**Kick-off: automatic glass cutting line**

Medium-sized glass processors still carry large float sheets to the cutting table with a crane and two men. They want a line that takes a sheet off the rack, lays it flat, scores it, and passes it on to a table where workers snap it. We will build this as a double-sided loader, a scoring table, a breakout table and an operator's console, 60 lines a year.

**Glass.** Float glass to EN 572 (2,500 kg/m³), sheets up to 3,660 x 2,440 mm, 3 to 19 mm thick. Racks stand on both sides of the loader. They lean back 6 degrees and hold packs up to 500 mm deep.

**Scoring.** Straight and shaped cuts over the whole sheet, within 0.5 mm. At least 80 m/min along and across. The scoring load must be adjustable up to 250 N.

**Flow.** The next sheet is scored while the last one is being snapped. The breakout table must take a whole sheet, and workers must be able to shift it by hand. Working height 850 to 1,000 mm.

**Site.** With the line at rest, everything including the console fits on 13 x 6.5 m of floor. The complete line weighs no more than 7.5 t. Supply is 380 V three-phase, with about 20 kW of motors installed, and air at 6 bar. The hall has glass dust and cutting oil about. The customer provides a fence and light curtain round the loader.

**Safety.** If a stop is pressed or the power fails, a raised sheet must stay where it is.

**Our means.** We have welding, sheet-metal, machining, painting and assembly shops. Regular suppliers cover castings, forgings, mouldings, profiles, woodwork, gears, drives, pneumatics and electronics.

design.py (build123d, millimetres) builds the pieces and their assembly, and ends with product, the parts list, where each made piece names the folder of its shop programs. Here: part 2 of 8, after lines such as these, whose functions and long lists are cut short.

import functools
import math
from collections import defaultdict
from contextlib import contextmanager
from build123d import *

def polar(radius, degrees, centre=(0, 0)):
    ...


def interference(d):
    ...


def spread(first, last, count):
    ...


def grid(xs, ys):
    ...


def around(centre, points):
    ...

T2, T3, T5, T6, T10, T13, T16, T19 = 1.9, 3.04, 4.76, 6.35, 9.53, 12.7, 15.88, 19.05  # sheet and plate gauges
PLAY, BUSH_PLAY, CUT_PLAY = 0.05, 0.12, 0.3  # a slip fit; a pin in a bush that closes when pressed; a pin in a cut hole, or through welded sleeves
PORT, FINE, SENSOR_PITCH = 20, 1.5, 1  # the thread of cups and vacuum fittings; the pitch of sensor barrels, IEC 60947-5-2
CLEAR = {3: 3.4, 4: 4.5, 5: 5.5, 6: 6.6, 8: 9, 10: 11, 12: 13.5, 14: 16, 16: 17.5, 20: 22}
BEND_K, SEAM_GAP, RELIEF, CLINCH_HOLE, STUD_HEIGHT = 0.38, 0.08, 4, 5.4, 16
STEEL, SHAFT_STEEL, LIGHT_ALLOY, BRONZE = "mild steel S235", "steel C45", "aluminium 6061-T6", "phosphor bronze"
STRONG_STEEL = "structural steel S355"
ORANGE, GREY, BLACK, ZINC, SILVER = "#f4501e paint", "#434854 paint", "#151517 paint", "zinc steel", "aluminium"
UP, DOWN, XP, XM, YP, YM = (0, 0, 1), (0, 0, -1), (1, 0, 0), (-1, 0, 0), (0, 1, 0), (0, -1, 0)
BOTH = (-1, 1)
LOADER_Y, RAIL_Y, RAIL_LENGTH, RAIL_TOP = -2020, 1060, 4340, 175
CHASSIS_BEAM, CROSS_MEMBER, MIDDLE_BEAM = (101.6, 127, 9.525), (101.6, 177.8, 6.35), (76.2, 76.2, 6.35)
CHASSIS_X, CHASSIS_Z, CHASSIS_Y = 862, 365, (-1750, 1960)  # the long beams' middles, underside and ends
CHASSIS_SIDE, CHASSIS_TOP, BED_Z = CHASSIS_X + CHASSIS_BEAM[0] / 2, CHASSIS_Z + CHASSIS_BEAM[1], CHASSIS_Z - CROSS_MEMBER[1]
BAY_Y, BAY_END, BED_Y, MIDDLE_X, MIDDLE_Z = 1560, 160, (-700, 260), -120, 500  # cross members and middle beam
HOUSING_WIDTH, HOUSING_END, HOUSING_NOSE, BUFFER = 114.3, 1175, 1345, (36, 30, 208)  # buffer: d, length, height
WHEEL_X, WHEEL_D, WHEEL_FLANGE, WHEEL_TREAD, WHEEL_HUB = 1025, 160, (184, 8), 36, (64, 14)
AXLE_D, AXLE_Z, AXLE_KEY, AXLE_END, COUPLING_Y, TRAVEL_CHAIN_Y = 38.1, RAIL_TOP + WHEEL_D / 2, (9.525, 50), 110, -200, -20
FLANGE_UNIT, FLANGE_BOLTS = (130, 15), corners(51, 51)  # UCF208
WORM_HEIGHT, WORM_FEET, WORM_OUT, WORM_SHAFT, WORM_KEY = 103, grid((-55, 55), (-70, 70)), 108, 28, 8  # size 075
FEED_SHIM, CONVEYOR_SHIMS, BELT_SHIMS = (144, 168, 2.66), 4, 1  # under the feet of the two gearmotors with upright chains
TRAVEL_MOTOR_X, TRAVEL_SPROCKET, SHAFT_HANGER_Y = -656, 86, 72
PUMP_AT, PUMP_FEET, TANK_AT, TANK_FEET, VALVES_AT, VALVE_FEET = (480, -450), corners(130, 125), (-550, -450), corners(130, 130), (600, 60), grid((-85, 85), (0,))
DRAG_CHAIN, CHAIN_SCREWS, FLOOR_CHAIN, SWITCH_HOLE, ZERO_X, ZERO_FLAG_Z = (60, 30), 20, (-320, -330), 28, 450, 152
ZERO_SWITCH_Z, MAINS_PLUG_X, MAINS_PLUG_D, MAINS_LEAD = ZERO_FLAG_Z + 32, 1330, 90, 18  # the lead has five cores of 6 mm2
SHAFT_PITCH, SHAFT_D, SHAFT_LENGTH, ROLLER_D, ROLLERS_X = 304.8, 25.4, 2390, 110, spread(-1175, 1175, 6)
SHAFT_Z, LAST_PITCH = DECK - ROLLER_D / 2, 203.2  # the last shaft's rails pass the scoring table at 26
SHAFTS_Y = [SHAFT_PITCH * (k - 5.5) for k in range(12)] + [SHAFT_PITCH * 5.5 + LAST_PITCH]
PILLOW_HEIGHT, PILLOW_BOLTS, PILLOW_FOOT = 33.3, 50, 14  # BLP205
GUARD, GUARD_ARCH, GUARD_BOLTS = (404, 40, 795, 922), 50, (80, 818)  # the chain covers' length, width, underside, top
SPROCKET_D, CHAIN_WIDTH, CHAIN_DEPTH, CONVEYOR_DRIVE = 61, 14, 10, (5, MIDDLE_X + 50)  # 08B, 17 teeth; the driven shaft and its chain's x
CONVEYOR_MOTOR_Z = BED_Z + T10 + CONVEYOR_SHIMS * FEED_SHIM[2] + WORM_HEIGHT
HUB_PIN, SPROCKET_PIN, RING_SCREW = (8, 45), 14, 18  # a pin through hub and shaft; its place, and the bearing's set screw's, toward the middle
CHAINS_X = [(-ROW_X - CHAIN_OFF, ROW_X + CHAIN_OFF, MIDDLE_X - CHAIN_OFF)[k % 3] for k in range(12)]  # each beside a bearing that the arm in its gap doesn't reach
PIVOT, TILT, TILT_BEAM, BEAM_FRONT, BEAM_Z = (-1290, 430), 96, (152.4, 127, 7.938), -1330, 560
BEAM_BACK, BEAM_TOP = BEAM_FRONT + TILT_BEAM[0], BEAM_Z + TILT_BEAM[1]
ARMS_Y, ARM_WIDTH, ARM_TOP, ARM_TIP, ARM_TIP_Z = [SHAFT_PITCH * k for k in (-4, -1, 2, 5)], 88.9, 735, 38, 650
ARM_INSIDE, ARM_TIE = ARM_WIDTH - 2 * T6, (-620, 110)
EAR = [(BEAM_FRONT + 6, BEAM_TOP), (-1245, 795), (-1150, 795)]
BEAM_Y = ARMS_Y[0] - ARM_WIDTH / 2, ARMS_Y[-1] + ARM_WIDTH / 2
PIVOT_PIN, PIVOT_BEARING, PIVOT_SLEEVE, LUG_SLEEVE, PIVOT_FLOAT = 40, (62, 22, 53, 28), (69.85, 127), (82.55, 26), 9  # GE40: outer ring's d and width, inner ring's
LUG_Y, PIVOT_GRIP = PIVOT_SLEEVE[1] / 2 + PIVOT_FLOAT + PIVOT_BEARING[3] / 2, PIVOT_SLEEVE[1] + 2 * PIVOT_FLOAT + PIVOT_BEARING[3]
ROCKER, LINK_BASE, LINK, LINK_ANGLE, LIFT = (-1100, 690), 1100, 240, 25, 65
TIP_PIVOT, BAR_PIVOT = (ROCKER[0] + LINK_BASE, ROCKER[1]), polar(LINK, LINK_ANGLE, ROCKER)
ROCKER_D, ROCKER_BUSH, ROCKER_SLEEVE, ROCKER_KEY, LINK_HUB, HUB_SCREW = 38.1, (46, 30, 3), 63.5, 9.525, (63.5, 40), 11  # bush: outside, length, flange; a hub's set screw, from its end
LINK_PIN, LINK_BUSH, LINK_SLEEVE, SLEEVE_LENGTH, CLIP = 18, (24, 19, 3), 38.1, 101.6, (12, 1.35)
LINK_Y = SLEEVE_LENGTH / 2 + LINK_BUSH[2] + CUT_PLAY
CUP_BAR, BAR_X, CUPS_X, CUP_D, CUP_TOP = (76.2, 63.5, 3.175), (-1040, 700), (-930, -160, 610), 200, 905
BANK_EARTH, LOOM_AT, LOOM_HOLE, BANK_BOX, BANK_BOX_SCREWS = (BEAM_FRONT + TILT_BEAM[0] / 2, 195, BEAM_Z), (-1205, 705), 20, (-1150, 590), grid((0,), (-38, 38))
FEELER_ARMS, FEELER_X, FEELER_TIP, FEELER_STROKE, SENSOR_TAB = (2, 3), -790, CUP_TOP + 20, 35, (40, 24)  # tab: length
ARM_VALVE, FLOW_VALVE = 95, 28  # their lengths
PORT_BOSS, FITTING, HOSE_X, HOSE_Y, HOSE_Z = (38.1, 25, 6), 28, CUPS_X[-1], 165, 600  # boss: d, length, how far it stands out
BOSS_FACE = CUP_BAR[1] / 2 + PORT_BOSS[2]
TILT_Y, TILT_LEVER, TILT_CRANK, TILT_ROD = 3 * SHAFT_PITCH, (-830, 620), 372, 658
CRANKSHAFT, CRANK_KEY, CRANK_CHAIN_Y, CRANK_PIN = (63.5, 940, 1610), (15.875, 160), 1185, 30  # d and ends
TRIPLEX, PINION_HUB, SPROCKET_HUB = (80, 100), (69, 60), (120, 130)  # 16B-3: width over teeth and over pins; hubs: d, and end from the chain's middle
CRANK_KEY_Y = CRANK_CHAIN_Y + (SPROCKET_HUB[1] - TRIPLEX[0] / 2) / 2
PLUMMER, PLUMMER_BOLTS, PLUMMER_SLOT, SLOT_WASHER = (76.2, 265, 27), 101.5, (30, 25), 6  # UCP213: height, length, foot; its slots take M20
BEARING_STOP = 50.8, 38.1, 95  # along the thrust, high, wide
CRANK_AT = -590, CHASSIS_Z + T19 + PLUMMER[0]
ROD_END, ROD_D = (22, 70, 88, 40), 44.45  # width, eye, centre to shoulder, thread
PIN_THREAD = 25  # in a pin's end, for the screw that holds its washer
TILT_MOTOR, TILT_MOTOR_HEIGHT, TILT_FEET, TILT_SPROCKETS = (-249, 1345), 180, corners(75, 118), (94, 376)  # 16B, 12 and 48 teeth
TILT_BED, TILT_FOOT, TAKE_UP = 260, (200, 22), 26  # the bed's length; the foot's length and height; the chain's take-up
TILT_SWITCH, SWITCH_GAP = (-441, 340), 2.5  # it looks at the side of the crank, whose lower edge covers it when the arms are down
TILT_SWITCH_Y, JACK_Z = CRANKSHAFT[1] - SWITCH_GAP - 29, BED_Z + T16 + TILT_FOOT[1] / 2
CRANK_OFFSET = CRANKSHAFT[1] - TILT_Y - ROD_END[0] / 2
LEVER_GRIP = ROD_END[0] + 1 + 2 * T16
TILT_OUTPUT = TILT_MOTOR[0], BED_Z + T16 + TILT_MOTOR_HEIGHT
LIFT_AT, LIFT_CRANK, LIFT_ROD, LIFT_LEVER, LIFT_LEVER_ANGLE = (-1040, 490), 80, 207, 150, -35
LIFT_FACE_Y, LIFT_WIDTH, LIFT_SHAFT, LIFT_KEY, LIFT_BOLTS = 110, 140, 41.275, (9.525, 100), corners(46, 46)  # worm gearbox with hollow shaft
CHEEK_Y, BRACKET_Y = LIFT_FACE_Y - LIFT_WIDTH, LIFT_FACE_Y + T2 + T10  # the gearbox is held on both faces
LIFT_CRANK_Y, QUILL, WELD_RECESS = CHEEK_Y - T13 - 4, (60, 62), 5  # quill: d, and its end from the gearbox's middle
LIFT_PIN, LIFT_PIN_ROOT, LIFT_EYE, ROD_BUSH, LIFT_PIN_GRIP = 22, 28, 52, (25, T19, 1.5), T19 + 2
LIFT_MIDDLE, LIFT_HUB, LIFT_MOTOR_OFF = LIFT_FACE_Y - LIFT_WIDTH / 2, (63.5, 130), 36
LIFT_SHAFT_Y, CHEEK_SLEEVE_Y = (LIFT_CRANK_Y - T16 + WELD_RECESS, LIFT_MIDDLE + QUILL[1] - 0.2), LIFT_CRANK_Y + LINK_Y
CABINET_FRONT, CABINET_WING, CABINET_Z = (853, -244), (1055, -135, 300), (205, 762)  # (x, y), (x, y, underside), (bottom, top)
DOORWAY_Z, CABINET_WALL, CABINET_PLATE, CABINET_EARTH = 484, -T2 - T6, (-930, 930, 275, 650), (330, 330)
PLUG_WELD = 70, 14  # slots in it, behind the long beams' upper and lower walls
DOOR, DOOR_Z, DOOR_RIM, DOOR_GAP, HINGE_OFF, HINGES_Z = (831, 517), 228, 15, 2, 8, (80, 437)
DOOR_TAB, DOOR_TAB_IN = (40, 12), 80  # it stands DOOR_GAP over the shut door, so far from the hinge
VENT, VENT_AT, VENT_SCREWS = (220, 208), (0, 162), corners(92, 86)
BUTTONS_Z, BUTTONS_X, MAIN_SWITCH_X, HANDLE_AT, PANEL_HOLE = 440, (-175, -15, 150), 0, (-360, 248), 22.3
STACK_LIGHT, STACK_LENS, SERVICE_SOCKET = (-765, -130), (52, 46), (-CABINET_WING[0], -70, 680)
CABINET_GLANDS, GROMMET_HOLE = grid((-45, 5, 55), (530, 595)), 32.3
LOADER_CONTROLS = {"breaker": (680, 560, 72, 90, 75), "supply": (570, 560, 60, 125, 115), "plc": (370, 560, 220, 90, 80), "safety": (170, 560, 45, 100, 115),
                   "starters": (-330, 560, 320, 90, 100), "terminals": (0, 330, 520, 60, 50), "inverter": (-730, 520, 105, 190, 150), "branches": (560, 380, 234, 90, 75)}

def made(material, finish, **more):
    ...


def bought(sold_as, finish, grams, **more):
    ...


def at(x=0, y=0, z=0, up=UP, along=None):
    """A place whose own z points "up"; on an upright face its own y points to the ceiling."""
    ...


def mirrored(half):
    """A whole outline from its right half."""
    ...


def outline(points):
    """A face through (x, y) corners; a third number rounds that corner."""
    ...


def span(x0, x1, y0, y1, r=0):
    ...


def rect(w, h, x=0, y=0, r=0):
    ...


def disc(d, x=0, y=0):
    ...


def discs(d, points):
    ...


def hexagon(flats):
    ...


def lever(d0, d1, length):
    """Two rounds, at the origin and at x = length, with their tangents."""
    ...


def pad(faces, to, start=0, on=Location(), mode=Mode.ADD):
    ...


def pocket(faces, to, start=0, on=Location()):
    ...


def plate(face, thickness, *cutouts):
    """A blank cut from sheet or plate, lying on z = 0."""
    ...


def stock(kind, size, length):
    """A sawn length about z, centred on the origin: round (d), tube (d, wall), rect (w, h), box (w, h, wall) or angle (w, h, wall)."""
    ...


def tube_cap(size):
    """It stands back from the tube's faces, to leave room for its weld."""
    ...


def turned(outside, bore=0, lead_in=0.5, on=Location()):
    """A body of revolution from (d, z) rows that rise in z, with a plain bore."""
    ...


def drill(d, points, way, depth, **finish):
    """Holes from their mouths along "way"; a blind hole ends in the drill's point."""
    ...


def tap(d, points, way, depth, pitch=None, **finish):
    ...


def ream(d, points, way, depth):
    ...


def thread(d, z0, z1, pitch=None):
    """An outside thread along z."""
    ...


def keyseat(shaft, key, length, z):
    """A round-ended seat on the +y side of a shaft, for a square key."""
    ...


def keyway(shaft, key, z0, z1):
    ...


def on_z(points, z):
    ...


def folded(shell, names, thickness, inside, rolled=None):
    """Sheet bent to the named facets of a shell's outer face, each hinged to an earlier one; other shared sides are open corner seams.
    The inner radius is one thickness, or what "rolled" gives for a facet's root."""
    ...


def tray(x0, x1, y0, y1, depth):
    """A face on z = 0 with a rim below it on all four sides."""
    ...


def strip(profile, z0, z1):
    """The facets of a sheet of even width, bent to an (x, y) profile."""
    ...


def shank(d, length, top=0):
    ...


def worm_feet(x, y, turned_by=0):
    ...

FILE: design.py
@made(STEEL, GREY)
def make_drive_bed():
    with BuildPart() as part:
        plate(span(-800, 800, BED_Y[0] + CROSS_MEMBER[0] / 2, BED_Y[1] - CROSS_MEMBER[0] / 2), T10, outline([(-480, -250, 30), (-110, -250, 30), (-110, -45, 30), (270, -45, 30), (270, 90, 30), (-480, 90, 30)]))
        feet = worm_feet(TRAVEL_MOTOR_X, TRAVEL_CHAIN_Y + WORM_OUT - 20) + worm_feet(CONVEYOR_DRIVE[1] + WORM_OUT, SHAFTS_Y[CONVEYOR_DRIVE[0]], 90)
        tap(10, on_z(feet + around(PUMP_AT, PUMP_FEET) + around(TANK_AT, TANK_FEET) + around(VALVES_AT, VALVE_FEET), T10), DOWN, T10)
        tap(6, on_z(around(FLOOR_CHAIN, grid((0,), (-CHAIN_SCREWS, CHAIN_SCREWS))), T10), DOWN, T10)
    return part.part


@made(STEEL, GREY)
def make_bearing_pad():
    with BuildPart() as part:
        plate(rect(PLUMMER[1], 76, r=4), T19)
        tap(20, [(s * PLUMMER_BOLTS, 0, T19) for s in BOTH], DOWN, T19)
    return part.part


@made(STEEL, GREY)
def make_bearing_stop():
    """The foot of the bearing beside the crank butts against it: rod and chain both push that way."""
    with BuildPart() as part:
        stock("rect", BEARING_STOP[:2], BEARING_STOP[2])
    return part.part


def sleeve(outside, bore, length):
    turned([(outside - 1, -length / 2), (outside, 0.5 - length / 2), (outside, length / 2 - 0.5), (outside - 1, length / 2)], bore)


def bush(bore, outside, length, flange, tight):
    """Pressed in up to its flange, which lies on z = 0."""
    turned([(outside - 1, -length), (outside + tight, 1 - length), (outside + tight, 0), (outside + 6, 0), (outside + 6, flange)], bore)


@made(STEEL, GREY)
def make_pivot_sleeve():
    with BuildPart() as part:
        sleeve(PIVOT_SLEEVE[0], PIVOT_PIN + 2 * PLAY, PIVOT_SLEEVE[1])
        tap(10, [(0, -PIVOT_SLEEVE[0] / 2, 0)], YP, 17)
    return part.part


PIVOT_UNIT = "spherical plain bearing GE40-UK-2RS, PTFE-lined and sealed"


@bought(PIVOT_UNIT, "steel", 150)
def make_pivot_bearing():  # its ball is drawn as a plain ring
    d, width, ball, _ = PIVOT_BEARING
    with BuildPart() as part:
        turned([(d - 1, -width / 2), (d + 0.03, 0.5 - width / 2), (d + 0.03, width / 2 - 0.5), (d - 1, width / 2)], ball + 0.1, 0)
    return part.part


@bought(PIVOT_UNIT, "steel", 170)
def make_pivot_bearing_ring():
    with BuildPart() as part:
        sleeve(PIVOT_BEARING[2], PIVOT_PIN, PIVOT_BEARING[3])
    return part.part


@made(STEEL, ZINC)
def make_pivot_spacer():
    with BuildPart() as part:
        sleeve(50.8, PIVOT_PIN + CUT_PLAY, PIVOT_FLOAT)
    return part.part


# ---------------------------------------------------------------- travel drive
@made(SHAFT_STEEL, "blackened steel")
def make_travel_wheel():
    tread, side = WHEEL_TREAD / 2, WHEEL_TREAD / 2 + WHEEL_FLANGE[1]
    with BuildPart() as part:
        turned([(WHEEL_FLANGE[0] - 2, -side), (WHEEL_FLANGE[0], 1 - side), (WHEEL_FLANGE[0], -tread), (WHEEL_D, -tread), (WHEEL_D, tread), (WHEEL_FLANGE[0], tread),
                (WHEEL_FLANGE[0], side), (WHEEL_HUB[0], side), (WHEEL_HUB[0], side + WHEEL_HUB[1])], AXLE_D + 3 * PLAY)
        keyway(AXLE_D, AXLE_KEY[0], -side, side + WHEEL_HUB[1])
        tap(8, [(0, -WHEEL_HUB[0] / 2, side + WHEEL_HUB[1] / 2)], YP, 14)
    return part.part


def axle(y0, y1, pins=()):
    """A length of the travel shaft, with its wheel's keyseat AXLE_END from the end at +z."""
    stock("round", (AXLE_D,), y1 - y0)
    keyseat(AXLE_D, *AXLE_KEY, (y1 - y0) / 2 - AXLE_END)
    if pins:
        ream(10, [(0, AXLE_D / 2, y - (y0 + y1) / 2) for y in pins], YM, AXLE_D)


@made(SHAFT_STEEL, ZINC)
def make_long_travel_shaft():
    with BuildPart() as part:
        axle(COUPLING_Y, RAIL_Y + AXLE_END, (COUPLING_Y + 30, TRAVEL_CHAIN_Y + 22))
    return part.part


@made(SHAFT_STEEL, ZINC)
def make_short_travel_shaft():
    with BuildPart() as part:
        axle(1 - COUPLING_Y, RAIL_Y + AXLE_END, (30 - COUPLING_Y,))
    return part.part


@made(SHAFT_STEEL, ZINC)
def make_idler_axle():
    with BuildPart() as part:
        axle(-AXLE_END, AXLE_END)
    return part.part


@made(SHAFT_STEEL, "blackened steel")
def make_shaft_coupling():
    with BuildPart() as part:
        sleeve(63.5, AXLE_D + PLAY, 110)
        ream(10, [(0, 31.75, s * 30) for s in BOTH], YM, 63.5)
    return part.part


@bought("flange bearing unit UCF208-24", "#3d4a44 paint", 1300, material="cast iron")
def make_flange_bearing():
    with BuildPart() as part:
        plate(rect(FLANGE_UNIT[0], FLANGE_UNIT[0], r=14), FLANGE_UNIT[1], *discs(CLEAR[14], FLANGE_BOLTS))
        turned([(100, FLANGE_UNIT[1]), (88, 36)])
        pocket(disc(54.1), 36)
    return part.part


@bought("flange bearing unit UCF208-24", "steel", 450)
def make_flange_bearing_ring():
    with BuildPart() as part:
        turned([(54, 2), (54, 50)], AXLE_D)
        tap(6, [(27, 0, 43)], XM, 9)
    return part.part


def motor(d, x0, x1, y, z=0):
    """A finned induction motor with brake and fan cowl, along x at height y."""
    axis = at(0, y, z, XP)
    turned([(d - 30, x0), (d + 8, x0), (d + 8, x0 + 14), (d - 22, x0 + 14), (d - 22, x1 - 100), (d, x1 - 100), (d, x1 - 14), (d - 28, x1)], on=axis)
    pad([Rot(0, 0, 22.5 * k) * span(d / 2 - 14, d / 2 - 1, -1.5, 1.5) for k in range(16)], x1 - 100, x0 + 14, axis)


def worm_case():
    """Size 075 on feet: the output along z, the motor along x."""
    pad(span(-86, 86, 14 - WORM_HEIGHT, 119, 12), 56, -56)
    pad(span(-72, 72, -WORM_HEIGHT, 14 - WORM_HEIGHT), 84, -84)
    pad(disc(130), 60, -60)
    motor(170, 86, 420, 75)
    pad(rect(90, 90, 190, 75, 8), -60, -125)
    pocket(disc(WORM_SHAFT + 0.1), 60, -40)
    drill(CLEAR[10], [(x, 14 - WORM_HEIGHT, z) for x, z in WORM_FEET], YM, 14)


def output_shaft(d, key, z0, z1, keyed):
    pad(disc(d), z1, z0)
    pad(span(-key / 2, key / 2, 0, d / 2 + key / 2), z1 - 2, z1 - keyed)


@bought("worm geared motor 075, 60:1, 1.1 kW 380 V, with brake and encoder", "#59606b paint", 27000)
def make_travel_gearmotor():
    with BuildPart() as part:
        worm_case()
    return part.part


@bought("worm geared motor 075, 60:1, 1.1 kW 380 V, with brake and encoder", "steel", 900)
def make_travel_gearmotor_shaft():
    with BuildPart() as part:
        output_shaft(WORM_SHAFT, WORM_KEY, -39.9, WORM_OUT - 12, 34)
    return part.part


@bought("worm geared motor 075, 15:1, 1.5 kW 380 V", "#59606b paint", 26000)
def make_feed_gearmotor():
    with BuildPart() as part:
        worm_case()
    return part.part


@bought("worm geared motor 075, 15:1, 1.5 kW 380 V", "steel", 900)
def make_feed_gearmotor_shaft():
    with BuildPart() as part:
        output_shaft(WORM_SHAFT, WORM_KEY, -39.9, WORM_OUT + 8, 34)
    return part.part


def sprocket(d, teeth, width, hub, bore, key=0, screw=0):
    """Its rim is centred on z = 0, and its hub (d, reach) lies toward +z. The teeth are drawn as far as the chain's inner edge."""
    pad(outline([polar(d / 2 - deep * math.pi * d / teeth, (k + part) * 360 / teeth) for k in range(teeth) for part, deep in ((-0.16, 0), (0.16, 0), (0.5, 0.25))]), width / 2, -width / 2)
    pad(disc(hub[0]), hub[1])
    pocket(disc(bore), hub[1], -width / 2)
    if key:
        keyway(bore, key, -width / 2, hub[1])
    if screw:
        tap(screw, [(hub[0] / 2, 0, hub[1] - screw - 1)], XM, (hub[0] - bore) / 2 + 1)


def chain(d0, d1, centres, width=CHAIN_WIDTH, depth=CHAIN_DEPTH):
    """A roller chain, closed in place by its connecting link, or a toothed belt; as a plain band."""
    pad(lever(d0 + 2 * depth, d1 + 2 * depth, centres), width / 2, -width / 2)
    pocket(lever(d0, d1, centres), width / 2, -width / 2)


@bought("sprocket 10B, 19 teeth, bore 28 with keyway", "blackened steel", 700)
def make_travel_motor_sprocket():
    with BuildPart() as part:
        sprocket(TRAVEL_SPROCKET, 19, 9, (52, 25), WORM_SHAFT, WORM_KEY, 6)
    return part.part


@bought("sprocket 10B, 19 teeth, bore 38.1, pinned", "blackened steel", 700)
def make_travel_sprocket():
    with BuildPart() as part:
        sprocket(TRAVEL_SPROCKET, 19, 9, (63.5, 34), AXLE_D)
        ream(10, [(0, 31.75, 22)], YM, 63.5)
    return part.part


@bought("roller chain 10B, 66 links", "blackened steel", 950)
def make_travel_chain():
    with BuildPart() as part:
        chain(TRAVEL_SPROCKET, TRAVEL_SPROCKET, math.dist((-WHEEL_X, AXLE_Z), (TRAVEL_MOTOR_X, BED_Z + T10 + WORM_HEIGHT)))
    return part.part


# ---------------------------------------------------------------- conveyor
def inboard(x, by):
    return x - math.copysign(by, x)


def pinned_shaft(length, pins):
    """Piston-rod bar, sold ground to f7 and chromed."""
    stock("round", (SHAFT_D,), length)
    ream(HUB_PIN[0], [(0, SHAFT_D / 2, x) for x in pins], YM, SHAFT_D)


@made(SHAFT_STEEL, "chrome")
def make_conveyor_shaft():
    with BuildPart() as part:
        pinned_shaft(SHAFT_LENGTH, [inboard(x, SPROCKET_PIN) for x in sorted({*CHAINS_X, CONVEYOR_DRIVE[1]})])
    return part.part


@bought("conveyor wheel 110, polyurethane on nylon hub, bore 25.4", "#1b1c20 plastic", 210)
def make_conveyor_wheel():
    with BuildPart() as part:
        turned([(46, -15), (ROLLER_D - 16, -11), (ROLLER_D, -5), (ROLLER_D, 5), (ROLLER_D - 16, 11), (46, 15), (46, 31)], SHAFT_D, 0)
        tap(6, [(0, 23, 23)], YM, 11)
    return part.part


@bought("pillow block bearing BLP205-16", SILVER, 520)
def make_pillow_block():
    with BuildPart() as part:
        pad(outline(mirrored([(65, -PILLOW_HEIGHT), (65, PILLOW_FOOT - PILLOW_HEIGHT), (32, PILLOW_FOOT - PILLOW_HEIGHT), (32, 32, 32)])), 14.5, -14.5)
        pocket(disc(36.1), 14.5, -14.5)
        pocket([rect(16, 11, s * PILLOW_BOLTS, r=5.5) for s in BOTH], PILLOW_FOOT, 0, at(0, -PILLOW_HEIGHT, 0, YP))  # the slots take up chains and belts
    return part.part


@bought("pillow block bearing BLP205-16", "steel", 90)
def make_pillow_block_ring():
    with BuildPart() as part:
        turned([(36, -12), (36, 24)], SHAFT_D, 0)
        tap(6, [(0, 18, RING_SCREW)], YM, 6)
    return part.part


@bought("sprocket 08B, 17 teeth, bore 25.4, pinned", "blackened steel", 300)
def make_conveyor_sprocket():
    with BuildPart() as part:
        sprocket(SPROCKET_D, 17, 7, (46, 23), SHAFT_D)
        ream(HUB_PIN[0], [(23, 0, SPROCKET_PIN)], XM, 46)
    return part.part


@bought("sprocket 08B, 17 teeth, bore 28 with keyway", "blackened steel", 290)
def make_feed_motor_sprocket():
    with BuildPart() as part:
        sprocket(SPROCKET_D, 17, 7, (48.6, 23), WORM_SHAFT, WORM_KEY, 6)
    return part.part


@bought("roller chain 08B, 65 links, one cranked", "blackened steel", 570)
def make_conveyor_chain():
    with BuildPart() as part:
        chain(SPROCKET_D, SPROCKET_D, SHAFT_PITCH)
    return part.part


@bought("roller chain 08B, 49 links, one cranked", "blackened steel", 470)
def make_last_chain():
    with BuildPart() as part:
        chain(SPROCKET_D, SPROCKET_D, LAST_PITCH)
    return part.part


@made(STEEL, ZINC)
def make_feed_shim():
    """The pack is picked to tension the upright chain, and thinned as that wears."""
    with BuildPart() as part:
        plate(rect(*FEED_SHIM[:2], r=4), FEED_SHIM[2], *discs(CLEAR[10], WORM_FEET))
    return part.part


@bought("roller chain 08B, 106 links", "blackened steel", 935)
def make_feed_chain():
    with BuildPart() as part:
        chain(SPROCKET_D, SPROCKET_D, SHAFT_Z - CONVEYOR_MOTOR_Z)
    return part.part


def guard_profile():
    length, _, low, high = GUARD
    return [(length / 2, 0), (length / 2, high - low - 30), (length / 2 - 30, high - low)]


@made(STEEL, ORANGE)
def make_guard_cheek():
    low, top = GUARD[2], SHAFT_Z + GUARD_ARCH / 2
    arch = [(SHAFT_PITCH / 2 + s * GUARD_ARCH / 2, z - low, r) for s, z, r in ((-1, low, 0), (-1, top, GUARD_ARCH / 2), (1, top, GUARD_ARCH / 2), (1, low, 0))]
    with BuildPart() as part:
        plate(outline(mirrored(arch + guard_profile())), T2, *discs(CLEAR[8], grid((-GUARD_BOLTS[0], GUARD_BOLTS[0]), (GUARD_BOLTS[1] - low,))))
    return part.part


@made(STEEL, ORANGE)
def make_guard_wrap():
    with BuildPart() as part:
        folded(strip(mirrored(guard_profile()), T2, GUARD[1] - T2), [2, 1, 3, 0, 4], T2, (0, 50, 0))
    return part.part


@made(STEEL, ZINC)
def make_guard_spacer():
    with BuildPart() as part:
        stock("tube", (15.875, 3.175), GUARD[1] - 2 * T2)
    return part.part


@made(STEEL, BLACK)
def make_sensor_tab():
    length, hole = SENSOR_TAB
    with BuildPart() as part:
        plate(span(0, length, -16, 16), T6)
        tap(18, [(hole, 0, T6)], DOWN, T6, SENSOR_PITCH)
    return part.part


@bought("ultrasonic sheet sensor M18 x 1, 24 V PNP, with plug", "chrome", 60)
def make_sheet_sensor():
    with BuildPart() as part:
        turned([(12, -34), (12, -22), (18, -22), (18, 0), (26, 0), (26, 4), (18, 4), (18, 40)])
        thread(18, 0, -22, SENSOR_PITCH)
    return part.part


# ---------------------------------------------------------------- arm banks
@made(STEEL, ORANGE)
def make_tilt_beam():
    """It lies before the arms' valves and stays evacuated: 43 l of reserve, against 7 l in each cup bar."""
    with BuildPart() as part:
        stock("box", TILT_BEAM, BEAM_Y[1] - BEAM_Y[0])
        tap(PORT, [(TILT_BEAM[0] / 2, HOSE_Z - BEAM_Z - TILT_BEAM[1] / 2, sum(BEAM_Y) / 2 - y) for y in ARMS_Y], XM, TILT_BEAM[2], FINE)
        tap(PORT, [(0, -TILT_BEAM[1] / 2, sum(BEAM_Y) / 2 - HOSE_Y)], YP, TILT_BEAM[2], FINE)
    return part.part


@made(STEEL, ORANGE)
def make_tilt_beam_cap():
    with BuildPart() as part:
        tube_cap(TILT_BEAM)
    return part.part


@made(STEEL, ORANGE)
def make_pivot_lug():
    with BuildPart() as part:
        plate(outline([(BEAM_FRONT - 14, BEAM_TOP - 8), (BEAM_FRONT, BEAM_TOP - 8), (BEAM_FRONT, BEAM_Z), (BEAM_BACK - 8, BEAM_Z), (PIVOT[0] + 42, PIVOT[1] - 54, 45), (BEAM_FRONT - 14, PIVOT[1] - 54, 50)]),
              T19, disc(LUG_SLEEVE[0] + CUT_PLAY, *PIVOT))
    return part.part


@made(STRONG_STEEL, ORANGE)
def make_lug_sleeve():
    with BuildPart() as part:
        sleeve(LUG_SLEEVE[0], PIVOT_BEARING[0], LUG_SLEEVE[1])
    return part.part


@made(SHAFT_STEEL, "blackened steel")
def make_pivot_pin():
    """It slips into the chassis' sleeve, where a set screw keeps it."""
    length, journal = PIVOT_GRIP - 0.2, PIVOT_PIN - PLAY
    with BuildPart() as part:
        turned([(PIVOT_PIN - 2, -length), (journal, 1 - length), (journal, 0), (57, 0), (57, 8)])
        tap(10, [(0, 0, -length)], UP, PIN_THREAD, blind=True)
    return part.part


@made(STEEL, ZINC)
def make_pin_washer():
    with BuildPart() as part:
        plate(disc(52), T5, disc(CLEAR[10]))
    return part.part


@made(STEEL, ORANGE)
def make_tilt_lever():
    x, z = TILT_LEVER
    with BuildPart() as part:
        plate(outline([(BEAM_BACK - 100, BEAM_Z), (BEAM_BACK, BEAM_Z), (BEAM_BACK, 655), (x + 42, z + 42, 40), (x + 42, z - 38, 40), (BEAM_BACK + 10, 505), (BEAM_BACK - 100, 535)]),
              T16, disc(CRANK_PIN + CUT_PLAY, x, z))
    return part.part


def lift_cheek(top):
    """It is welded round the beam's lower rear corner."""
    x, z = LIFT_AT
    return outline([(BEAM_FRONT + 6, BEAM_Z), (BEAM_BACK, BEAM_Z), *top, (x + 80, z + 90, 20), (x + 80, z - 75, 20), (BEAM_BACK - 10, z - 75, 30)])


@made(STEEL, ORANGE)
def make_lift_bracket():
    with BuildPart() as part:
        plate(lift_cheek([(BEAM_BACK, 650)]), T10, disc(QUILL[0], *LIFT_AT), *discs(CLEAR[10], around(LIFT_AT, LIFT_BOLTS)))
        tap(4, on_z(around(BANK_BOX, BANK_BOX_SCREWS), T10), DOWN, T10)
    return part.part


@made(STEEL, ORANGE)
def make_lift_cheek():
    """It lies beside crank and lever and carries both gearbox and rocker shaft, so that the rod's force closes in its plane."""
    x, z = ROCKER
    with BuildPart() as part:
        plate(lift_cheek([(BEAM_BACK, BEAM_TOP - 8), (x - 40, z + 50, 40), (x + 45, z + 50, 45)]), T13, disc(QUILL[0], *LIFT_AT), disc(ROCKER_SLEEVE + CUT_PLAY, x, z))
        drill(CLEAR[10], on_z(around(LIFT_AT, LIFT_BOLTS), T13), DOWN, T13, sink=22.4)
    return part.part


@made(STEEL, ZINC)
def make_lift_shim():  # its gauge is picked to suit the welded cheeks
    with BuildPart() as part:
        plate(disc(160), T2, disc(QUILL[0]), *discs(CLEAR[10], LIFT_BOLTS))
    return part.part


@made(STEEL, ORANGE)
def make_arm_side():
    with BuildPart() as part:
        plate(outline([(BEAM_BACK, BEAM_Z), (ARM_TIP, ARM_TIP_Z, 12), (ARM_TIP, ARM_TOP, 12), (ROCKER[0] + 15, ARM_TOP + 4, 30), *reversed(EAR), (BEAM_BACK, BEAM_TOP)]),
              T6, disc(ROCKER_SLEEVE + CUT_PLAY, *ROCKER), disc(LINK_SLEEVE + CUT_PLAY, *TIP_PIVOT), disc(LOOM_HOLE, *LOOM_AT))
    return part.part


@made(STEEL, ORANGE)
def make_arm_back():
    with BuildPart() as part:
        plate(span(12, ARM_TIP - BEAM_BACK - 10, -ARM_INSIDE / 2, ARM_INSIDE / 2), T5)
    return part.part


@made(STEEL, ORANGE)
def make_arm_tie():
    with BuildPart() as part:
        plate(rect(ARM_TIE[1], ARM_INSIDE), T5)
    return part.part


@made(STEEL, ORANGE)
def make_ear_cap():
    with BuildPart() as part:
        folded(strip([(EAR[0][0] + 3, EAR[0][1] + 4), *EAR[1:]], -ARM_INSIDE / 2, ARM_INSIDE / 2), [0, 1], T3, (BEAM_BACK, BEAM_TOP, 0))
    return part.part


@made(STEEL, ORANGE)
def make_rocker_sleeve():
    """The room between its bushes holds grease. A bank's five are welded in on one mandrel."""
    with BuildPart() as part:
        sleeve(ROCKER_SLEEVE, ROCKER_BUSH[0], SLEEVE_LENGTH)
        tap(6, [(0, ROCKER_SLEEVE / 2, 0)], YM, 10)
    return part.part


@made(BRONZE, "bronze")
def make_rocker_bush():
    with BuildPart() as part:
        bush(ROCKER_D + CUT_PLAY, *ROCKER_BUSH, interference(ROCKER_BUSH[0]))
    return part.part


@made(STEEL, BLACK)
def make_link_sleeve():
    with BuildPart() as part:
        sleeve(LINK_SLEEVE, LINK_BUSH[0], SLEEVE_LENGTH)
    return part.part


@bought("flanged bush 18 x 24 x 22, oil-impregnated sintered bronze", "bronze", 35, material="sintered bronze")
def make_link_bush():
    with BuildPart() as part:
        bush(LINK_PIN, *LINK_BUSH, 0.04)
    return part.part


@bought("keyed shafting 1 1/2 in, keyway 3/8 in from end to end, cut to length", "steel", 25500, material=SHAFT_STEEL)
def make_rocker_shaft():
    """Its keyway runs from end to end: each hub slides up to its own arm."""
    length = ARMS_Y[-1] - ARMS_Y[0] + 2 * (LINK_Y + LINK_HUB[1] + 2)
    with BuildPart() as part:
        stock("round", (ROCKER_D,), length)
        pocket(span(-ROCKER_KEY / 2, ROCKER_KEY / 2, (ROCKER_D - ROCKER_KEY) / 2, ROCKER_D), length / 2, -length / 2)
    return part.part


def keyed_hub(d, length):
    """It stands on z = 0; its set screw bears on the key."""
    turned([(d - 1, 0), (d, 0.5), (d, length - 0.5), (d - 1, length)], ROCKER_D + 3 * PLAY)
    keyway(ROCKER_D, ROCKER_KEY, 0, length)
    tap(8, [(0, d / 2, length - HUB_SCREW)], YM, 9)


@made(STRONG_STEEL, ORANGE)
def make_link_hub():
    with BuildPart() as part:
        keyed_hub(*LINK_HUB)
    return part.part


@made(STEEL, ORANGE)
def make_lower_link():
    with BuildPart() as part:
        plate(lever(88, 42, LINK), T16, disc(LINK_HUB[0] + CUT_PLAY))
        ream(LINK_PIN, [(LINK, 0, T16)], DOWN, T16)
    return part.part


@made(STEEL, ORANGE)
def make_upper_link():
    with BuildPart() as part:
        plate(lever(46, 46, LINK), T10)
        ream(LINK_PIN, [(0, 0, T10), (LINK, 0, T10)], DOWN, T10)
    return part.part


@made(STEEL, ORANGE)
def make_link_tie():
    with BuildPart() as part:
        plate(rect(44, 2 * LINK_Y), T6)
    return part.part


def clipped_pin(grip):
    """A headed pin, its shank toward -z, with a groove for its clip beyond the grip."""
    end, d = -grip - CLIP[1] - 3, LINK_PIN - BUSH_PLAY
    turned([(d - 2, end), (d, end + 1), (d, -grip - CLIP[1]), (CLIP[0], -grip - CLIP[1]), (CLIP[0], -grip), (d, -grip), (d, 0), (25, 0), (25, 4)])


@made(SHAFT_STEEL, ZINC)
def make_lower_pin():
    with BuildPart() as part:
        clipped_pin(2 * (LINK_Y + T16) + CUT_PLAY)
    return part.part


@made(SHAFT_STEEL, ZINC)
def make_upper_pin():
    with BuildPart() as part:
        clipped_pin(2 * (LINK_Y + T10) + CUT_PLAY)
    return part.part


@made(STEEL, BLACK)
def make_cup_bar():
    """Its caps, sleeves and bosses are welded tight: it leads the vacuum to its cups."""
    middle = sum(BAR_X) / 2
    with BuildPart() as part:
        stock("box", CUP_BAR, BAR_X[1] - BAR_X[0])
        drill(LINK_SLEEVE + 0.4, [(CUP_BAR[0] / 2, 0, BAR_PIVOT[0] + k * LINK_BASE - middle) for k in (0, 1)], XM, CUP_BAR[0])
        drill(PORT_BOSS[0] + 0.4, [(0, CUP_BAR[1] / 2, x - middle) for x in CUPS_X], YM, CUP_BAR[1])
    return part.part


@made(STEEL, BLACK)
def make_cup_bar_cap():
    with BuildPart() as part:
        tube_cap(CUP_BAR)
    return part.part


@made(STEEL, BLACK)
def make_port_boss():
    """The seal bears on its face, at z = 0."""
    d, length, _ = PORT_BOSS
    with BuildPart() as part:
        turned([(d - 1, -length), (d, 0.5 - length), (d, -0.5), (d - 1, 0)])
        tap(PORT, [(0, 0, 0)], DOWN, length, FINE)
    return part.part

@bought("push-in fitting 12, M20 x 1.5, with captive O-ring", "chrome", 45)
def make_hose_fitting():
    with BuildPart() as part:
        shank(PORT, 8)
        thread(PORT, 0, -8, FINE)
        pad(hexagon(24), 10)
        pad(disc(21), FITTING, 10)
        pocket(disc(9), FITTING, -8)
    return part.part


@bought("screw plug DIN 908, M20 x 1.5, with sealing ring", "brass", 45)
def make_blanking_plug():
    with BuildPart() as part:
        shank(PORT, 14)
        thread(PORT, 0, -14, FINE)
        pad(disc(25), 4)
        pocket(hexagon(10), 4, -3.5)
    return part.part


@bought("vacuum valve 3/2, bistable, 24 V, M20 x 1.5 with O-ring, with a vacuum switch on its push-in outlet", SILVER, 380)
def make_arm_valve():
    with BuildPart() as part:
        shank(PORT, 8)
        thread(PORT, 0, -8, FINE)
        pad(hexagon(32), 10)
        pad(disc(44), ARM_VALVE - 15, 10)
        pad([disc(20), disc(9, 0, 16)], ARM_VALVE, ARM_VALVE - 15)  # outlet and plug
        pocket(disc(9), ARM_VALVE, -8)
    return part.part


@bought("self-closing vacuum flow valve, M20 x 1.5 male and female, with O-ring", "brass", 90)
def make_flow_valve():  # its ball is left out
    """Its ball shuts off a cup that leaks or is not covered."""
    with BuildPart() as part:
        shank(PORT, 14)
        thread(PORT, 0, -14, FINE)
        pad(hexagon(30), FLOW_VALVE)
        tap(PORT, [(0, 0, FLOW_VALVE)], DOWN, 14, FINE)
        pocket(disc(6), FLOW_VALVE, -14)
    return part.part


FEELER = "glass feeler M18 x 1, sprung plunger of 35 stroke with two switching points, 24 V"
FEELER_REACH = FEELER_TIP - BAR_PIVOT[1] - T6


@bought(FEELER, "brass", 110)
def make_feeler():
    with BuildPart() as part:
        turned([(12, -42), (12, -30), (18, -30), (18, 0), (26, 0), (26, 4), (18, 4), (18, FEELER_REACH - 7 - FEELER_STROKE)])
        thread(18, 0, -30, SENSOR_PITCH)
        pocket(disc(13.1), 30, 25 - FEELER_STROKE)
        pocket(disc(10.1), FEELER_REACH, 30)
    return part.part


@bought(FEELER, "#e6d67a plastic", 25)
def make_feeler_plunger():
    with BuildPart() as part:
        turned([(13, 25), (13, 30), (10, 30), (10, FEELER_REACH - 7), (26, FEELER_REACH - 7), (26, FEELER_REACH - 3), (18, FEELER_REACH)])
    return part.part


@bought("sensor and valve distributor, eight plugs, 24 V", "#26282c plastic", 160)
def make_bank_distributor():
    with BuildPart() as part:
        plate(rect(30, 90, r=4), 4, *discs(CLEAR[4], BANK_BOX_SCREWS))
        pad(rect(30, 62, r=3), 24, 4)
    return part.part


def cup():
    """A nitrile lip on an aluminium plate; its shoulder, with a captive O-ring, lies on z = 0, and its hollow stem opens into its flow valve."""
    top, low = CUP_TOP - BAR_PIVOT[1] - BOSS_FACE - FLOW_VALVE, -12
    turned([(PORT - 2, low), (PORT, low + 1), (PORT, 0), (30, 0), (30, top - 36), (64, top - 36), (64, top - 28), (CUP_D - 30, top - 22), (CUP_D - 22, top - 12), (CUP_D, top - 3), (CUP_D, top)])
    pad(hexagon(32), 10)
    pocket(disc(6), top, low)
    revolve(at(up=YM) * outline([(0, top - 10), (CUP_D / 2 - 22, top - 10), (CUP_D / 2 - 4, top), (0, top)]), Axis.Z, mode=Mode.SUBTRACT)
    turned([(30, top - 10), (30, top - 5)], 6, 0)
    thread(PORT, 0, low, FINE)


@bought("suction cup 200, black nitrile, sprung stem M20 x 1.5 with O-ring", "#2a2b2e plastic", 1300)
def make_black_cup():
    with BuildPart() as part:
        cup()
    return part.part


@bought("suction cup 200, light nitrile, sprung stem M20 x 1.5 with O-ring", "#d9d9dc plastic", 1300)
def make_light_cup():
    with BuildPart() as part:
        cup()
    return part.part


# ---------------------------------------------------------------- tilt and lift drives
@bought("pillow block bearing UCP213-40", "#3d4a44 paint", 4300, material="cast iron")
def make_crank_bearing():
    height, length, foot = PLUMMER
    with BuildPart() as part:
        pad(outline(mirrored([(length / 2, -height), (length / 2, foot - height), (76, foot - height), (76, 76, 76)])), 30, -30)
        pocket(disc(86.1), 30, -30)
        pocket([rect(*PLUMMER_SLOT, s * PLUMMER_BOLTS, r=PLUMMER_SLOT[1] / 2) for s in BOTH], foot, 0, at(0, -height, 0, YP))
    return part.part


@bought("pillow block bearing UCP213-40", "steel", 1300)
def make_crank_bearing_ring():
    with BuildPart() as part:
        turned([(86, -30), (86, 46)], CRANKSHAFT[0])
        tap(8, [(0, 43, 38)], YM, 12)
    return part.part


@made(STRONG_STEEL, ZINC)
def make_crankshaft():
    d, y0, y1 = CRANKSHAFT
    with BuildPart() as part:
        stock("round", (d,), y1 - y0)
        keyseat(d, *CRANK_KEY, CRANK_KEY_Y - (y0 + y1) / 2)
    return part.part


@made(STRONG_STEEL, ORANGE)
def make_tilt_crank():
    with BuildPart() as part:
        plate(lever(140, 80, TILT_CRANK), T19, disc(CRANKSHAFT[0] + CUT_PLAY), disc(CRANK_PIN + CUT_PLAY, TILT_CRANK))
    return part.part


@made(STRONG_STEEL, ZINC)
def make_crank_pin():
    end = CRANK_OFFSET + ROD_END[0] + CUT_PLAY
    with BuildPart() as part:
        turned([(CRANK_PIN - 2, -T19 - 6), (CRANK_PIN, -T19 - 5), (CRANK_PIN, 0), (44, 0), (44, CRANK_OFFSET - 0.1), (CRANK_PIN - PLAY, CRANK_OFFSET - 0.1), (CRANK_PIN - PLAY, end - 1), (CRANK_PIN - 2, end)])
        tap(10, [(0, 0, end)], DOWN, PIN_THREAD, blind=True)
    return part.part


@made(SHAFT_STEEL, ZINC)
def make_lever_pin():
    with BuildPart() as part:
        turned([(CRANK_PIN - 2, 0.2 - LEVER_GRIP), (CRANK_PIN - PLAY, 1 - LEVER_GRIP), (CRANK_PIN - PLAY, 0), (44, 0), (44, 6)])
        tap(10, [(0, 0, 0.2 - LEVER_GRIP)], UP, PIN_THREAD, blind=True)
    return part.part


@made(SHAFT_STEEL, ORANGE)
def make_push_rod():
    length = TILT_ROD - 2 * ROD_END[2]
    with BuildPart() as part:
        stock("round", (ROD_D,), length)
        for s, way in ((-1, UP), (1, DOWN)):
            tap(24, [(0, 0, s * length / 2)], way, ROD_END[3] + 6, blind=True)
    return part.part


@bought("rod end, bore 30, on a long M24 shank", ZINC, 900)
def make_rod_end():
    width, eye, reach, screwed = ROD_END
    with BuildPart() as part:
        turned([(24, -screwed), (24, 0), (36, 0), (36, 10), (width, 17), (width - 2, reach - 26)])
        pad(disc(eye, 0, reach), width / 2, -width / 2, at(up=YM))
        pocket(disc(CRANK_PIN, 0, reach), width / 2, -width / 2, at(up=YM))
        thread(24, 0, -screwed)
    return part.part


@bought("helical-bevel geared motor 77, 140:1, 2.2 kW 380 V, with brake and cam switches", "#59606b paint", 88000)
def make_tilt_gearmotor():
    with BuildPart() as part:
        pad(span(-110, 130, TILT_FOOT[1] - TILT_MOTOR_HEIGHT, 108, 25), 95, -95)
        pad(rect(*TILT_FOOT, y=TILT_FOOT[1] / 2 - TILT_MOTOR_HEIGHT), 138, -138)
        motor(200, 130, 560, -30)
        pad(rect(100, 100, 260, -30, 8), -70, -145)
        pocket(disc(45.1), 95, -60)
        drill(CLEAR[16], [(x, TILT_FOOT[1] - TILT_MOTOR_HEIGHT, z) for x, z in TILT_FEET], YM, TILT_FOOT[1])
    return part.part


@bought("helical-bevel geared motor 77, 140:1, 2.2 kW 380 V, with brake and cam switches", "steel", 3000)
def make_tilt_gearmotor_shaft():
    with BuildPart() as part:
        output_shaft(45, 14, -59.9, TILT_MOTOR[1] - CRANK_CHAIN_Y + TRIPLEX[0] / 2, 98)
    return part.part


@bought("triplex sprocket 16B-3, 12 teeth, bore 45 with keyway", "blackened steel", 3200)
def make_tilt_pinion():
    with BuildPart() as part:
        sprocket(TILT_SPROCKETS[0], 12, TRIPLEX[0], PINION_HUB, 45, 14, 8)
    return part.part


@bought("triplex sprocket 16B-3, 48 teeth, long hub, bore 63.5 with keyway", "blackened steel", 52000)
def make_tilt_sprocket():
    with BuildPart() as part:
        sprocket(TILT_SPROCKETS[1], 48, TRIPLEX[0], SPROCKET_HUB, CRANKSHAFT[0], CRANK_KEY[0], 10)
    return part.part


@bought("triplex roller chain 16B-3, 60 links, breaking load 160 kN", "blackened steel", 12200)
def make_tilt_chain():
    with BuildPart() as part:
        chain(*TILT_SPROCKETS, math.dist(TILT_OUTPUT, CRANK_AT), TRIPLEX[1], 18)
    return part.part


@bought("helical-worm geared motor, hollow shaft 1 5/8, 240:1, 0.75 kW 380 V, with brake and cam switches", SILVER, 28000)
def make_lift_gearmotor():
    half = LIFT_WIDTH / 2
    with BuildPart() as part:
        pad(span(-103, 103, -103, 135, 16), half - 5, 5 - half)
        pad(disc(160), half, -half)
        pad(span(100, 132, 40, 135, 6), half - 5, -25)  # the helical stage sets the motor off, into the gap between two shafts
        motor(148, 130, 440, 92, LIFT_MOTOR_OFF)
        pad(span(200, 280, 150, 200, 6), LIFT_MOTOR_OFF + 40, LIFT_MOTOR_OFF - 40)
        pocket(disc(QUILL[0] + 0.1), half, -half)
        tap(10, on_z(LIFT_BOLTS, -half), UP, 20)
        tap(10, on_z(LIFT_BOLTS, half), DOWN, 20)
    return part.part


@bought("helical-worm geared motor, hollow shaft 1 5/8, 240:1, 0.75 kW 380 V, with brake and cam switches", "steel", 950)
def make_lift_gearmotor_quill():
    d, low, high = QUILL[0], -QUILL[1], LIFT_WIDTH / 2
    with BuildPart() as part:
        turned([(d, low), (d, high)], LIFT_SHAFT + PLAY)
        keyway(LIFT_SHAFT, LIFT_KEY[0], low, high)
    return part.part


@made(STRONG_STEEL, ORANGE)
def make_lift_shaft():
    length = LIFT_SHAFT_Y[1] - LIFT_SHAFT_Y[0]
    with BuildPart() as part:
        stock("round", (LIFT_SHAFT,), length)
        keyseat(LIFT_SHAFT, *LIFT_KEY, sum(LIFT_SHAFT_Y) / 2 - LIFT_MIDDLE)
        tap(10, [(0, 0, -length / 2)], UP, PIN_THREAD, blind=True)
    return part.part


@made(STRONG_STEEL, ORANGE)
def make_lift_crank():
    with BuildPart() as part:
        plate(lever(80, LIFT_EYE, LIFT_CRANK), T16, disc(LIFT_SHAFT + CUT_PLAY), disc(LIFT_PIN_ROOT + CUT_PLAY, LIFT_CRANK))
    return part.part


@made(STRONG_STEEL, ORANGE)
def make_lift_lever():
    with BuildPart() as part:
        plate(lever(96, LIFT_EYE, LIFT_LEVER), T16, disc(LIFT_HUB[0] + CUT_PLAY), disc(LIFT_PIN_ROOT + CUT_PLAY, LIFT_LEVER))
    return part.part


@made(STRONG_STEEL, ORANGE)
def make_lift_hub():
    with BuildPart() as part:
        keyed_hub(*LIFT_HUB)
    return part.part


@made(STEEL, ZINC)
def make_lift_spacer():
    with BuildPart() as part:
        sleeve(57.15, LIFT_SHAFT + CUT_PLAY, CHEEK_Y - LIFT_CRANK_Y)
    return part.part


@made(STRONG_STEEL, ORANGE)
def make_lift_pin():
    """Its root is welded from behind, in a recess."""
    d, root = LIFT_PIN - BUSH_PLAY, WELD_RECESS - T16
    with BuildPart() as part:
        turned([(LIFT_PIN_ROOT - 1, root), (LIFT_PIN_ROOT, root + 0.5), (LIFT_PIN_ROOT, 0), (d, 0), (d, LIFT_PIN_GRIP - 1), (d - 2, LIFT_PIN_GRIP)])
        tap(8, [(0, 0, LIFT_PIN_GRIP)], DOWN, 13, blind=True)
    return part.part


@made(STEEL, ZINC)
def make_pin_cap():
    with BuildPart() as part:
        plate(disc(36), T6)
        drill(CLEAR[8], [(0, 0, T6)], DOWN, T6, sink=17.92)
    return part.part


@made(STEEL, ORANGE)
def make_lift_rod():
    with BuildPart() as part:
        plate(lever(LIFT_EYE, LIFT_EYE, LIFT_ROD), T19)
        ream(ROD_BUSH[0], [(0, 0, T19), (LIFT_ROD, 0, T19)], DOWN, T19)
    return part.part


@bought("flanged bush 22 x 25 x 20.5, PTFE-lined bronze, maintenance-free", "bronze", 20, material=BRONZE)
def make_rod_bush():  # 24 MPa under the heaviest sheet
    with BuildPart() as part:
        bush(LIFT_PIN, *ROD_BUSH, 0.04)
    return part.part


# ---------------------------------------------------------------- vacuum
@bought("rotary vane vacuum pump 40 m3/h, 1.1 kW 380 V, with inlet trap, filter and check valve", "#8d9299 paint", 42000)
def make_vacuum_pump():
    with BuildPart() as part:
        plate(rect(300, 280, r=10), 10, *discs(CLEAR[10], PUMP_FEET))
        pad(span(-240, -10, -100, 100, 14), 220, 10)
        pad(disc(100, -130), 280, 220)
        turned([(170, -10), (170, 250), (140, 270)], on=at(0, 0, 115, XP))
        pad(rect(80, 80, 100, 0, 8), 240, 190)
    return part.part


@bought("vacuum reservoir 20 l, on feet", BLACK, 11000)
def make_vacuum_tank():
    with BuildPart() as part:
        plate(rect(300, 290, r=10), 10, *discs(CLEAR[10], TANK_FEET))
        pad(rect(260, 100), 40, 10)
        turned([(100, -235), (200, -215), (230, -180), (230, 180), (200, 215), (100, 235)], on=at(0, 0, 140, XP))
        pad(disc(34, 100), 265, 240)
        tap(PORT, [(100, 0, 265)], DOWN, 12, FINE)
    return part.part


@bought("vacuum switch 24 V, M20 x 1.5 with O-ring", "chrome", 110)
def make_vacuum_switch():
    with BuildPart() as part:
        shank(PORT, 10)
        thread(PORT, 0, -10, FINE)
        pad(hexagon(27), 12)
        pad(disc(26), 45, 12)
    return part.part


@bought("mains plug CEE 380 V 63 A, five poles, with cord grip", "#c81e1e plastic", 650)
def make_mains_plug():
    with BuildPart() as part:
        turned([(36, 0), (44, 40), (MAINS_PLUG_D, 80), (MAINS_PLUG_D, 160), (70, 160), (70, 228)])
    return part.part


def valve_block():
    plate(rect(200, 70, r=5), 10, *discs(CLEAR[10], VALVE_FEET))
    pad(rect(140, 70), 60, 10)
    pad([rect(28, 36, x) for x in spread(-51, 51, 4)], 105, 60)


@bought("valve block: a shut-off valve and a check valve for each bank, 24 V", SILVER, 2600)
def make_valve_block():
    with BuildPart() as part:
        valve_block()
    return part.part


@made(STEEL, GREY)
def make_switch_bracket():
    with BuildPart() as part:
        plate(span(-20, 20, 0, 80, 4), T6)
        tap(12, [(0, SWITCH_HOLE, T6)], DOWN, T6, SENSOR_PITCH)
    return part.part


@made(STEEL, GREY)
def make_crank_switch_bracket():
    """It reaches round under the crank."""
    z = TILT_SWITCH[1]
    with BuildPart() as part:
        folded(strip([(RAIL_Y - HOUSING_WIDTH / 2, z - 60), (TILT_SWITCH_Y, z - 60), (TILT_SWITCH_Y, z + 16)], -16, 16), [0, 1], T5, (CRANKSHAFT[1], z, 0))
        tap(12, [(TILT_SWITCH_Y, z, 0)], XP, T5, SENSOR_PITCH)
    return part.part


@made(STEEL, BLACK)
def make_chain_anchor():
    with BuildPart() as part:
        plate(rect(120, 200, r=6), T10, *discs(CLEAR[12], grid((0,), (-75, 75))))  # for M12 floor anchors
        tap(6, [(0, s * CHAIN_SCREWS, T10) for s in BOTH], DOWN, T10)
    return part.part


@bought("drag chain end bracket 60 x 30", "#2b2620 plastic", 25, material="PA6")
def make_chain_end():
    width, depth = DRAG_CHAIN
    with BuildPart() as part:
        pad(outline(mirrored([(width / 2 - 3, 3), (width / 2 - 3, depth), (width / 2, depth), (width / 2, 0)])), width / 2, -width / 2, at(up=XP))
        drill(CLEAR[6], [(0, s * CHAIN_SCREWS, 3) for s in BOTH], DOWN, 3)
    return part.part


# ---------------------------------------------------------------- loader cabinet
def cabinet_shell():
    (x0, front), (x1, knee, wing), (low, high) = CABINET_FRONT, CABINET_WING, CABINET_Z
    shell = {"front": [(-x0, front, low), (x0, front, low), (x0, front, high), (-x0, front, high)],
             "back": [(x, 0, z) for x, z in mirrored([(x0, low), (x1, wing), (x1, high)])],
             "floor": [(-x0, front, low), (x0, front, low), (x0, 0, low), (-x0, 0, low)],
             "top": on_z(mirrored([(x0, front), (x1, knee), (x1, 0)]), high)}
    for s in BOTH:
        shell["corner", s] = [(s * x0, front, low), (s * x1, knee, wing), (s * x1, knee, high), (s * x0, front, high)]
        shell["side", s] = [(s * x1, knee, wing), (s * x1, 0, wing), (s * x1, 0, high), (s * x1, knee, high)]
        shell["wing", s] = [(s * x0, front, low), (s * x1, knee, wing), (s * x1, 0, wing), (s * x0, 0, low)]
    return shell


def cabinet_sheet(*facets):
    folded(cabinet_shell(), list(facets), T2, (0, CABINET_WING[1], sum(CABINET_Z) / 2))


def device_screws(x, z, width, height, depth):
    return [(x, z + s * (height / 2 + 8)) for s in BOTH]


def wall_of(controls, **counts):
    """Each control with its place; like ones stand in a row."""
    return [(name, (x + k * (w + 25), z, w, h, d)) for name, (x, z, w, h, d) in controls.items() for k in range(counts.get(name, 1))]


def cabinet_controls():
    return wall_of(LOADER_CONTROLS, inverter=2)


@made(STEEL, GREY)
def make_cabinet_back():
    with BuildPart() as part:
        cabinet_sheet("back")
        pocket(discs(GROMMET_HOLE, CABINET_GLANDS), T2, 0, at(up=YM))
    return part.part


def mounting_plate(size, controls, *cutouts):
    plate(span(*size, 6), T6, *cutouts)
    tap(4, [(x, z, T6) for _, unit in controls for x, z in device_screws(*unit)], DOWN, T6)


@made(STEEL, GREY)
def make_cabinet_plate():
    """It reaches behind both long beams and is slot-welded there, so that the cabinet hangs on it and not on its thin back."""
    (x0, z0), (x1, z1) = CABINET_GLANDS[0], CABINET_GLANDS[-1]
    slots = [rect(*PLUG_WELD, x, z, PLUG_WELD[1] / 2) for x, z in grid((-CHASSIS_X, CHASSIS_X), (CHASSIS_Z, CHASSIS_TOP))]
    with BuildPart() as part:
        mounting_plate(CABINET_PLATE, cabinet_controls(), span(x0 - 28, x1 + 28, z0 - 28, z1 + 28, 10), *slots)
    return part.part


@made(STEEL, GREY)
def make_cabinet_front():
    with BuildPart() as part:
        cabinet_sheet("front")
        pocket([rect(DOOR[0] - 50, DOOR[1] - 44, s * (DOOR_GAP + DOOR[0] / 2), DOOR_Z + DOOR[1] / 2, 10) for s in BOTH], 0, -T2, at(0, CABINET_FRONT[1], 0, YM))
        drill(CLINCH_HOLE, [(s * 15, CABINET_FRONT[1], DOOR_Z + 60) for s in BOTH], YP, T2)
    return part.part


@made(STEEL, GREY)
def make_cabinet_floor():
    with BuildPart() as part:
        cabinet_sheet("floor", ("wing", -1), ("wing", 1))
    return part.part


@made(STEEL, BLACK)
def make_cabinet_left_side():
    with BuildPart() as part:
        cabinet_sheet(("corner", -1), ("side", -1))
        pocket(disc(PANEL_HOLE), 0, -T2, at(*SERVICE_SOCKET, XM))
    return part.part


@made(STEEL, BLACK)
def make_cabinet_right_side():
    with BuildPart() as part:
        cabinet_sheet(("corner", 1), ("side", 1))
    return part.part


@made("stainless steel 304", "chrome")
def make_cabinet_top():
    with BuildPart() as part:
        cabinet_sheet("top")
        pocket(disc(PANEL_HOLE, *STACK_LIGHT), CABINET_Z[1], CABINET_Z[1] - T2)
    return part.part


def door(width, height, *cutouts):
    """Its face lies on z = 0, from the middle of its lower edge."""
    folded(tray(-width / 2, width / 2, 0, height, DOOR_RIM), ["face", "low", "high", "left", "right"], T2, (0, height / 2, -DOOR_RIM))
    pocket(list(cutouts), 0, -T2)


def vent_cutouts(centre=VENT_AT):
    return [rect(150, 150, *centre, 6), *discs(CLEAR[4], around(centre, VENT_SCREWS))]


@made(STEEL, ORANGE)
def make_left_door():
    with BuildPart() as part:
        door(*DOOR, *vent_cutouts(), *discs(PANEL_HOLE, grid(BUTTONS_X, (BUTTONS_Z,))))
    return part.part


@made(STEEL, ORANGE)
def make_right_door():
    with BuildPart() as part:
        door(*DOOR, *vent_cutouts(), *discs(PANEL_HOLE, [(MAIN_SWITCH_X, BUTTONS_Z), HANDLE_AT]))
    return part.part


@bought("weld-on lift-off hinge 12 x 60", GREY, 30, material=STEEL)
def make_hinge_post():
    with BuildPart() as part:
        turned([(12, -30), (12, 0), (7, 0), (7, 20)])
        pad(span(-2.5, 2.5, 0, HINGE_OFF), -2, -30)
    return part.part


@bought("weld-on lift-off hinge 12 x 60", GREY, 25, material=STEEL)
def make_hinge_knuckle():
    with BuildPart() as part:
        pad(disc(12), 30)
        pad(span(-HINGE_OFF, 0, -2.5, 2.5), 30, 2)
        pocket(disc(7.1), 22)
    return part.part


@made(STEEL, GREY)
def make_door_tab():
    """It keeps the shut door from being lifted off its hinges."""
    with BuildPart() as part:
        plate(rect(*DOOR_TAB, y=-DOOR_TAB[1] / 2), T3)
    return part.part


@bought("pot magnet door catch 16, M4 stud", ZINC, 20)
def make_door_catch():
    with BuildPart() as part:
        turned([(4, -6), (4, 0), (16, 0), (16, DOOR_RIM + 1 - T2)])
        thread(4, 0, -6)
    return part.part


def louvre():
    pad(rect(*VENT, r=8), 14)
    pocket([rect(VENT[0] - 36, 5, 0, y) for y in spread(-80, 80, 11)], 14, 10)
    tap(4, on_z(VENT_SCREWS, 0), UP, 9)


@bought("filter fan 24 V 6 W, 220 x 208", "#e4e4ea plastic", 700)
def make_filter_fan():
    with BuildPart() as part:
        louvre()
        pad(rect(140, 140, r=8), 0, -55)
    return part.part


@bought("outlet filter 220 x 208", "#e4e4ea plastic", 250)
def make_outlet_filter():
    with BuildPart() as part:
        louvre()
    return part.part


def panel_stem(length=45):
    """The M22 barrel and contact block behind a panel whose face is z = 0."""
    turned([(19, -length), (19, -16), (22, -16), (22, 0)])
    thread(22, 0, -16, 1.5)
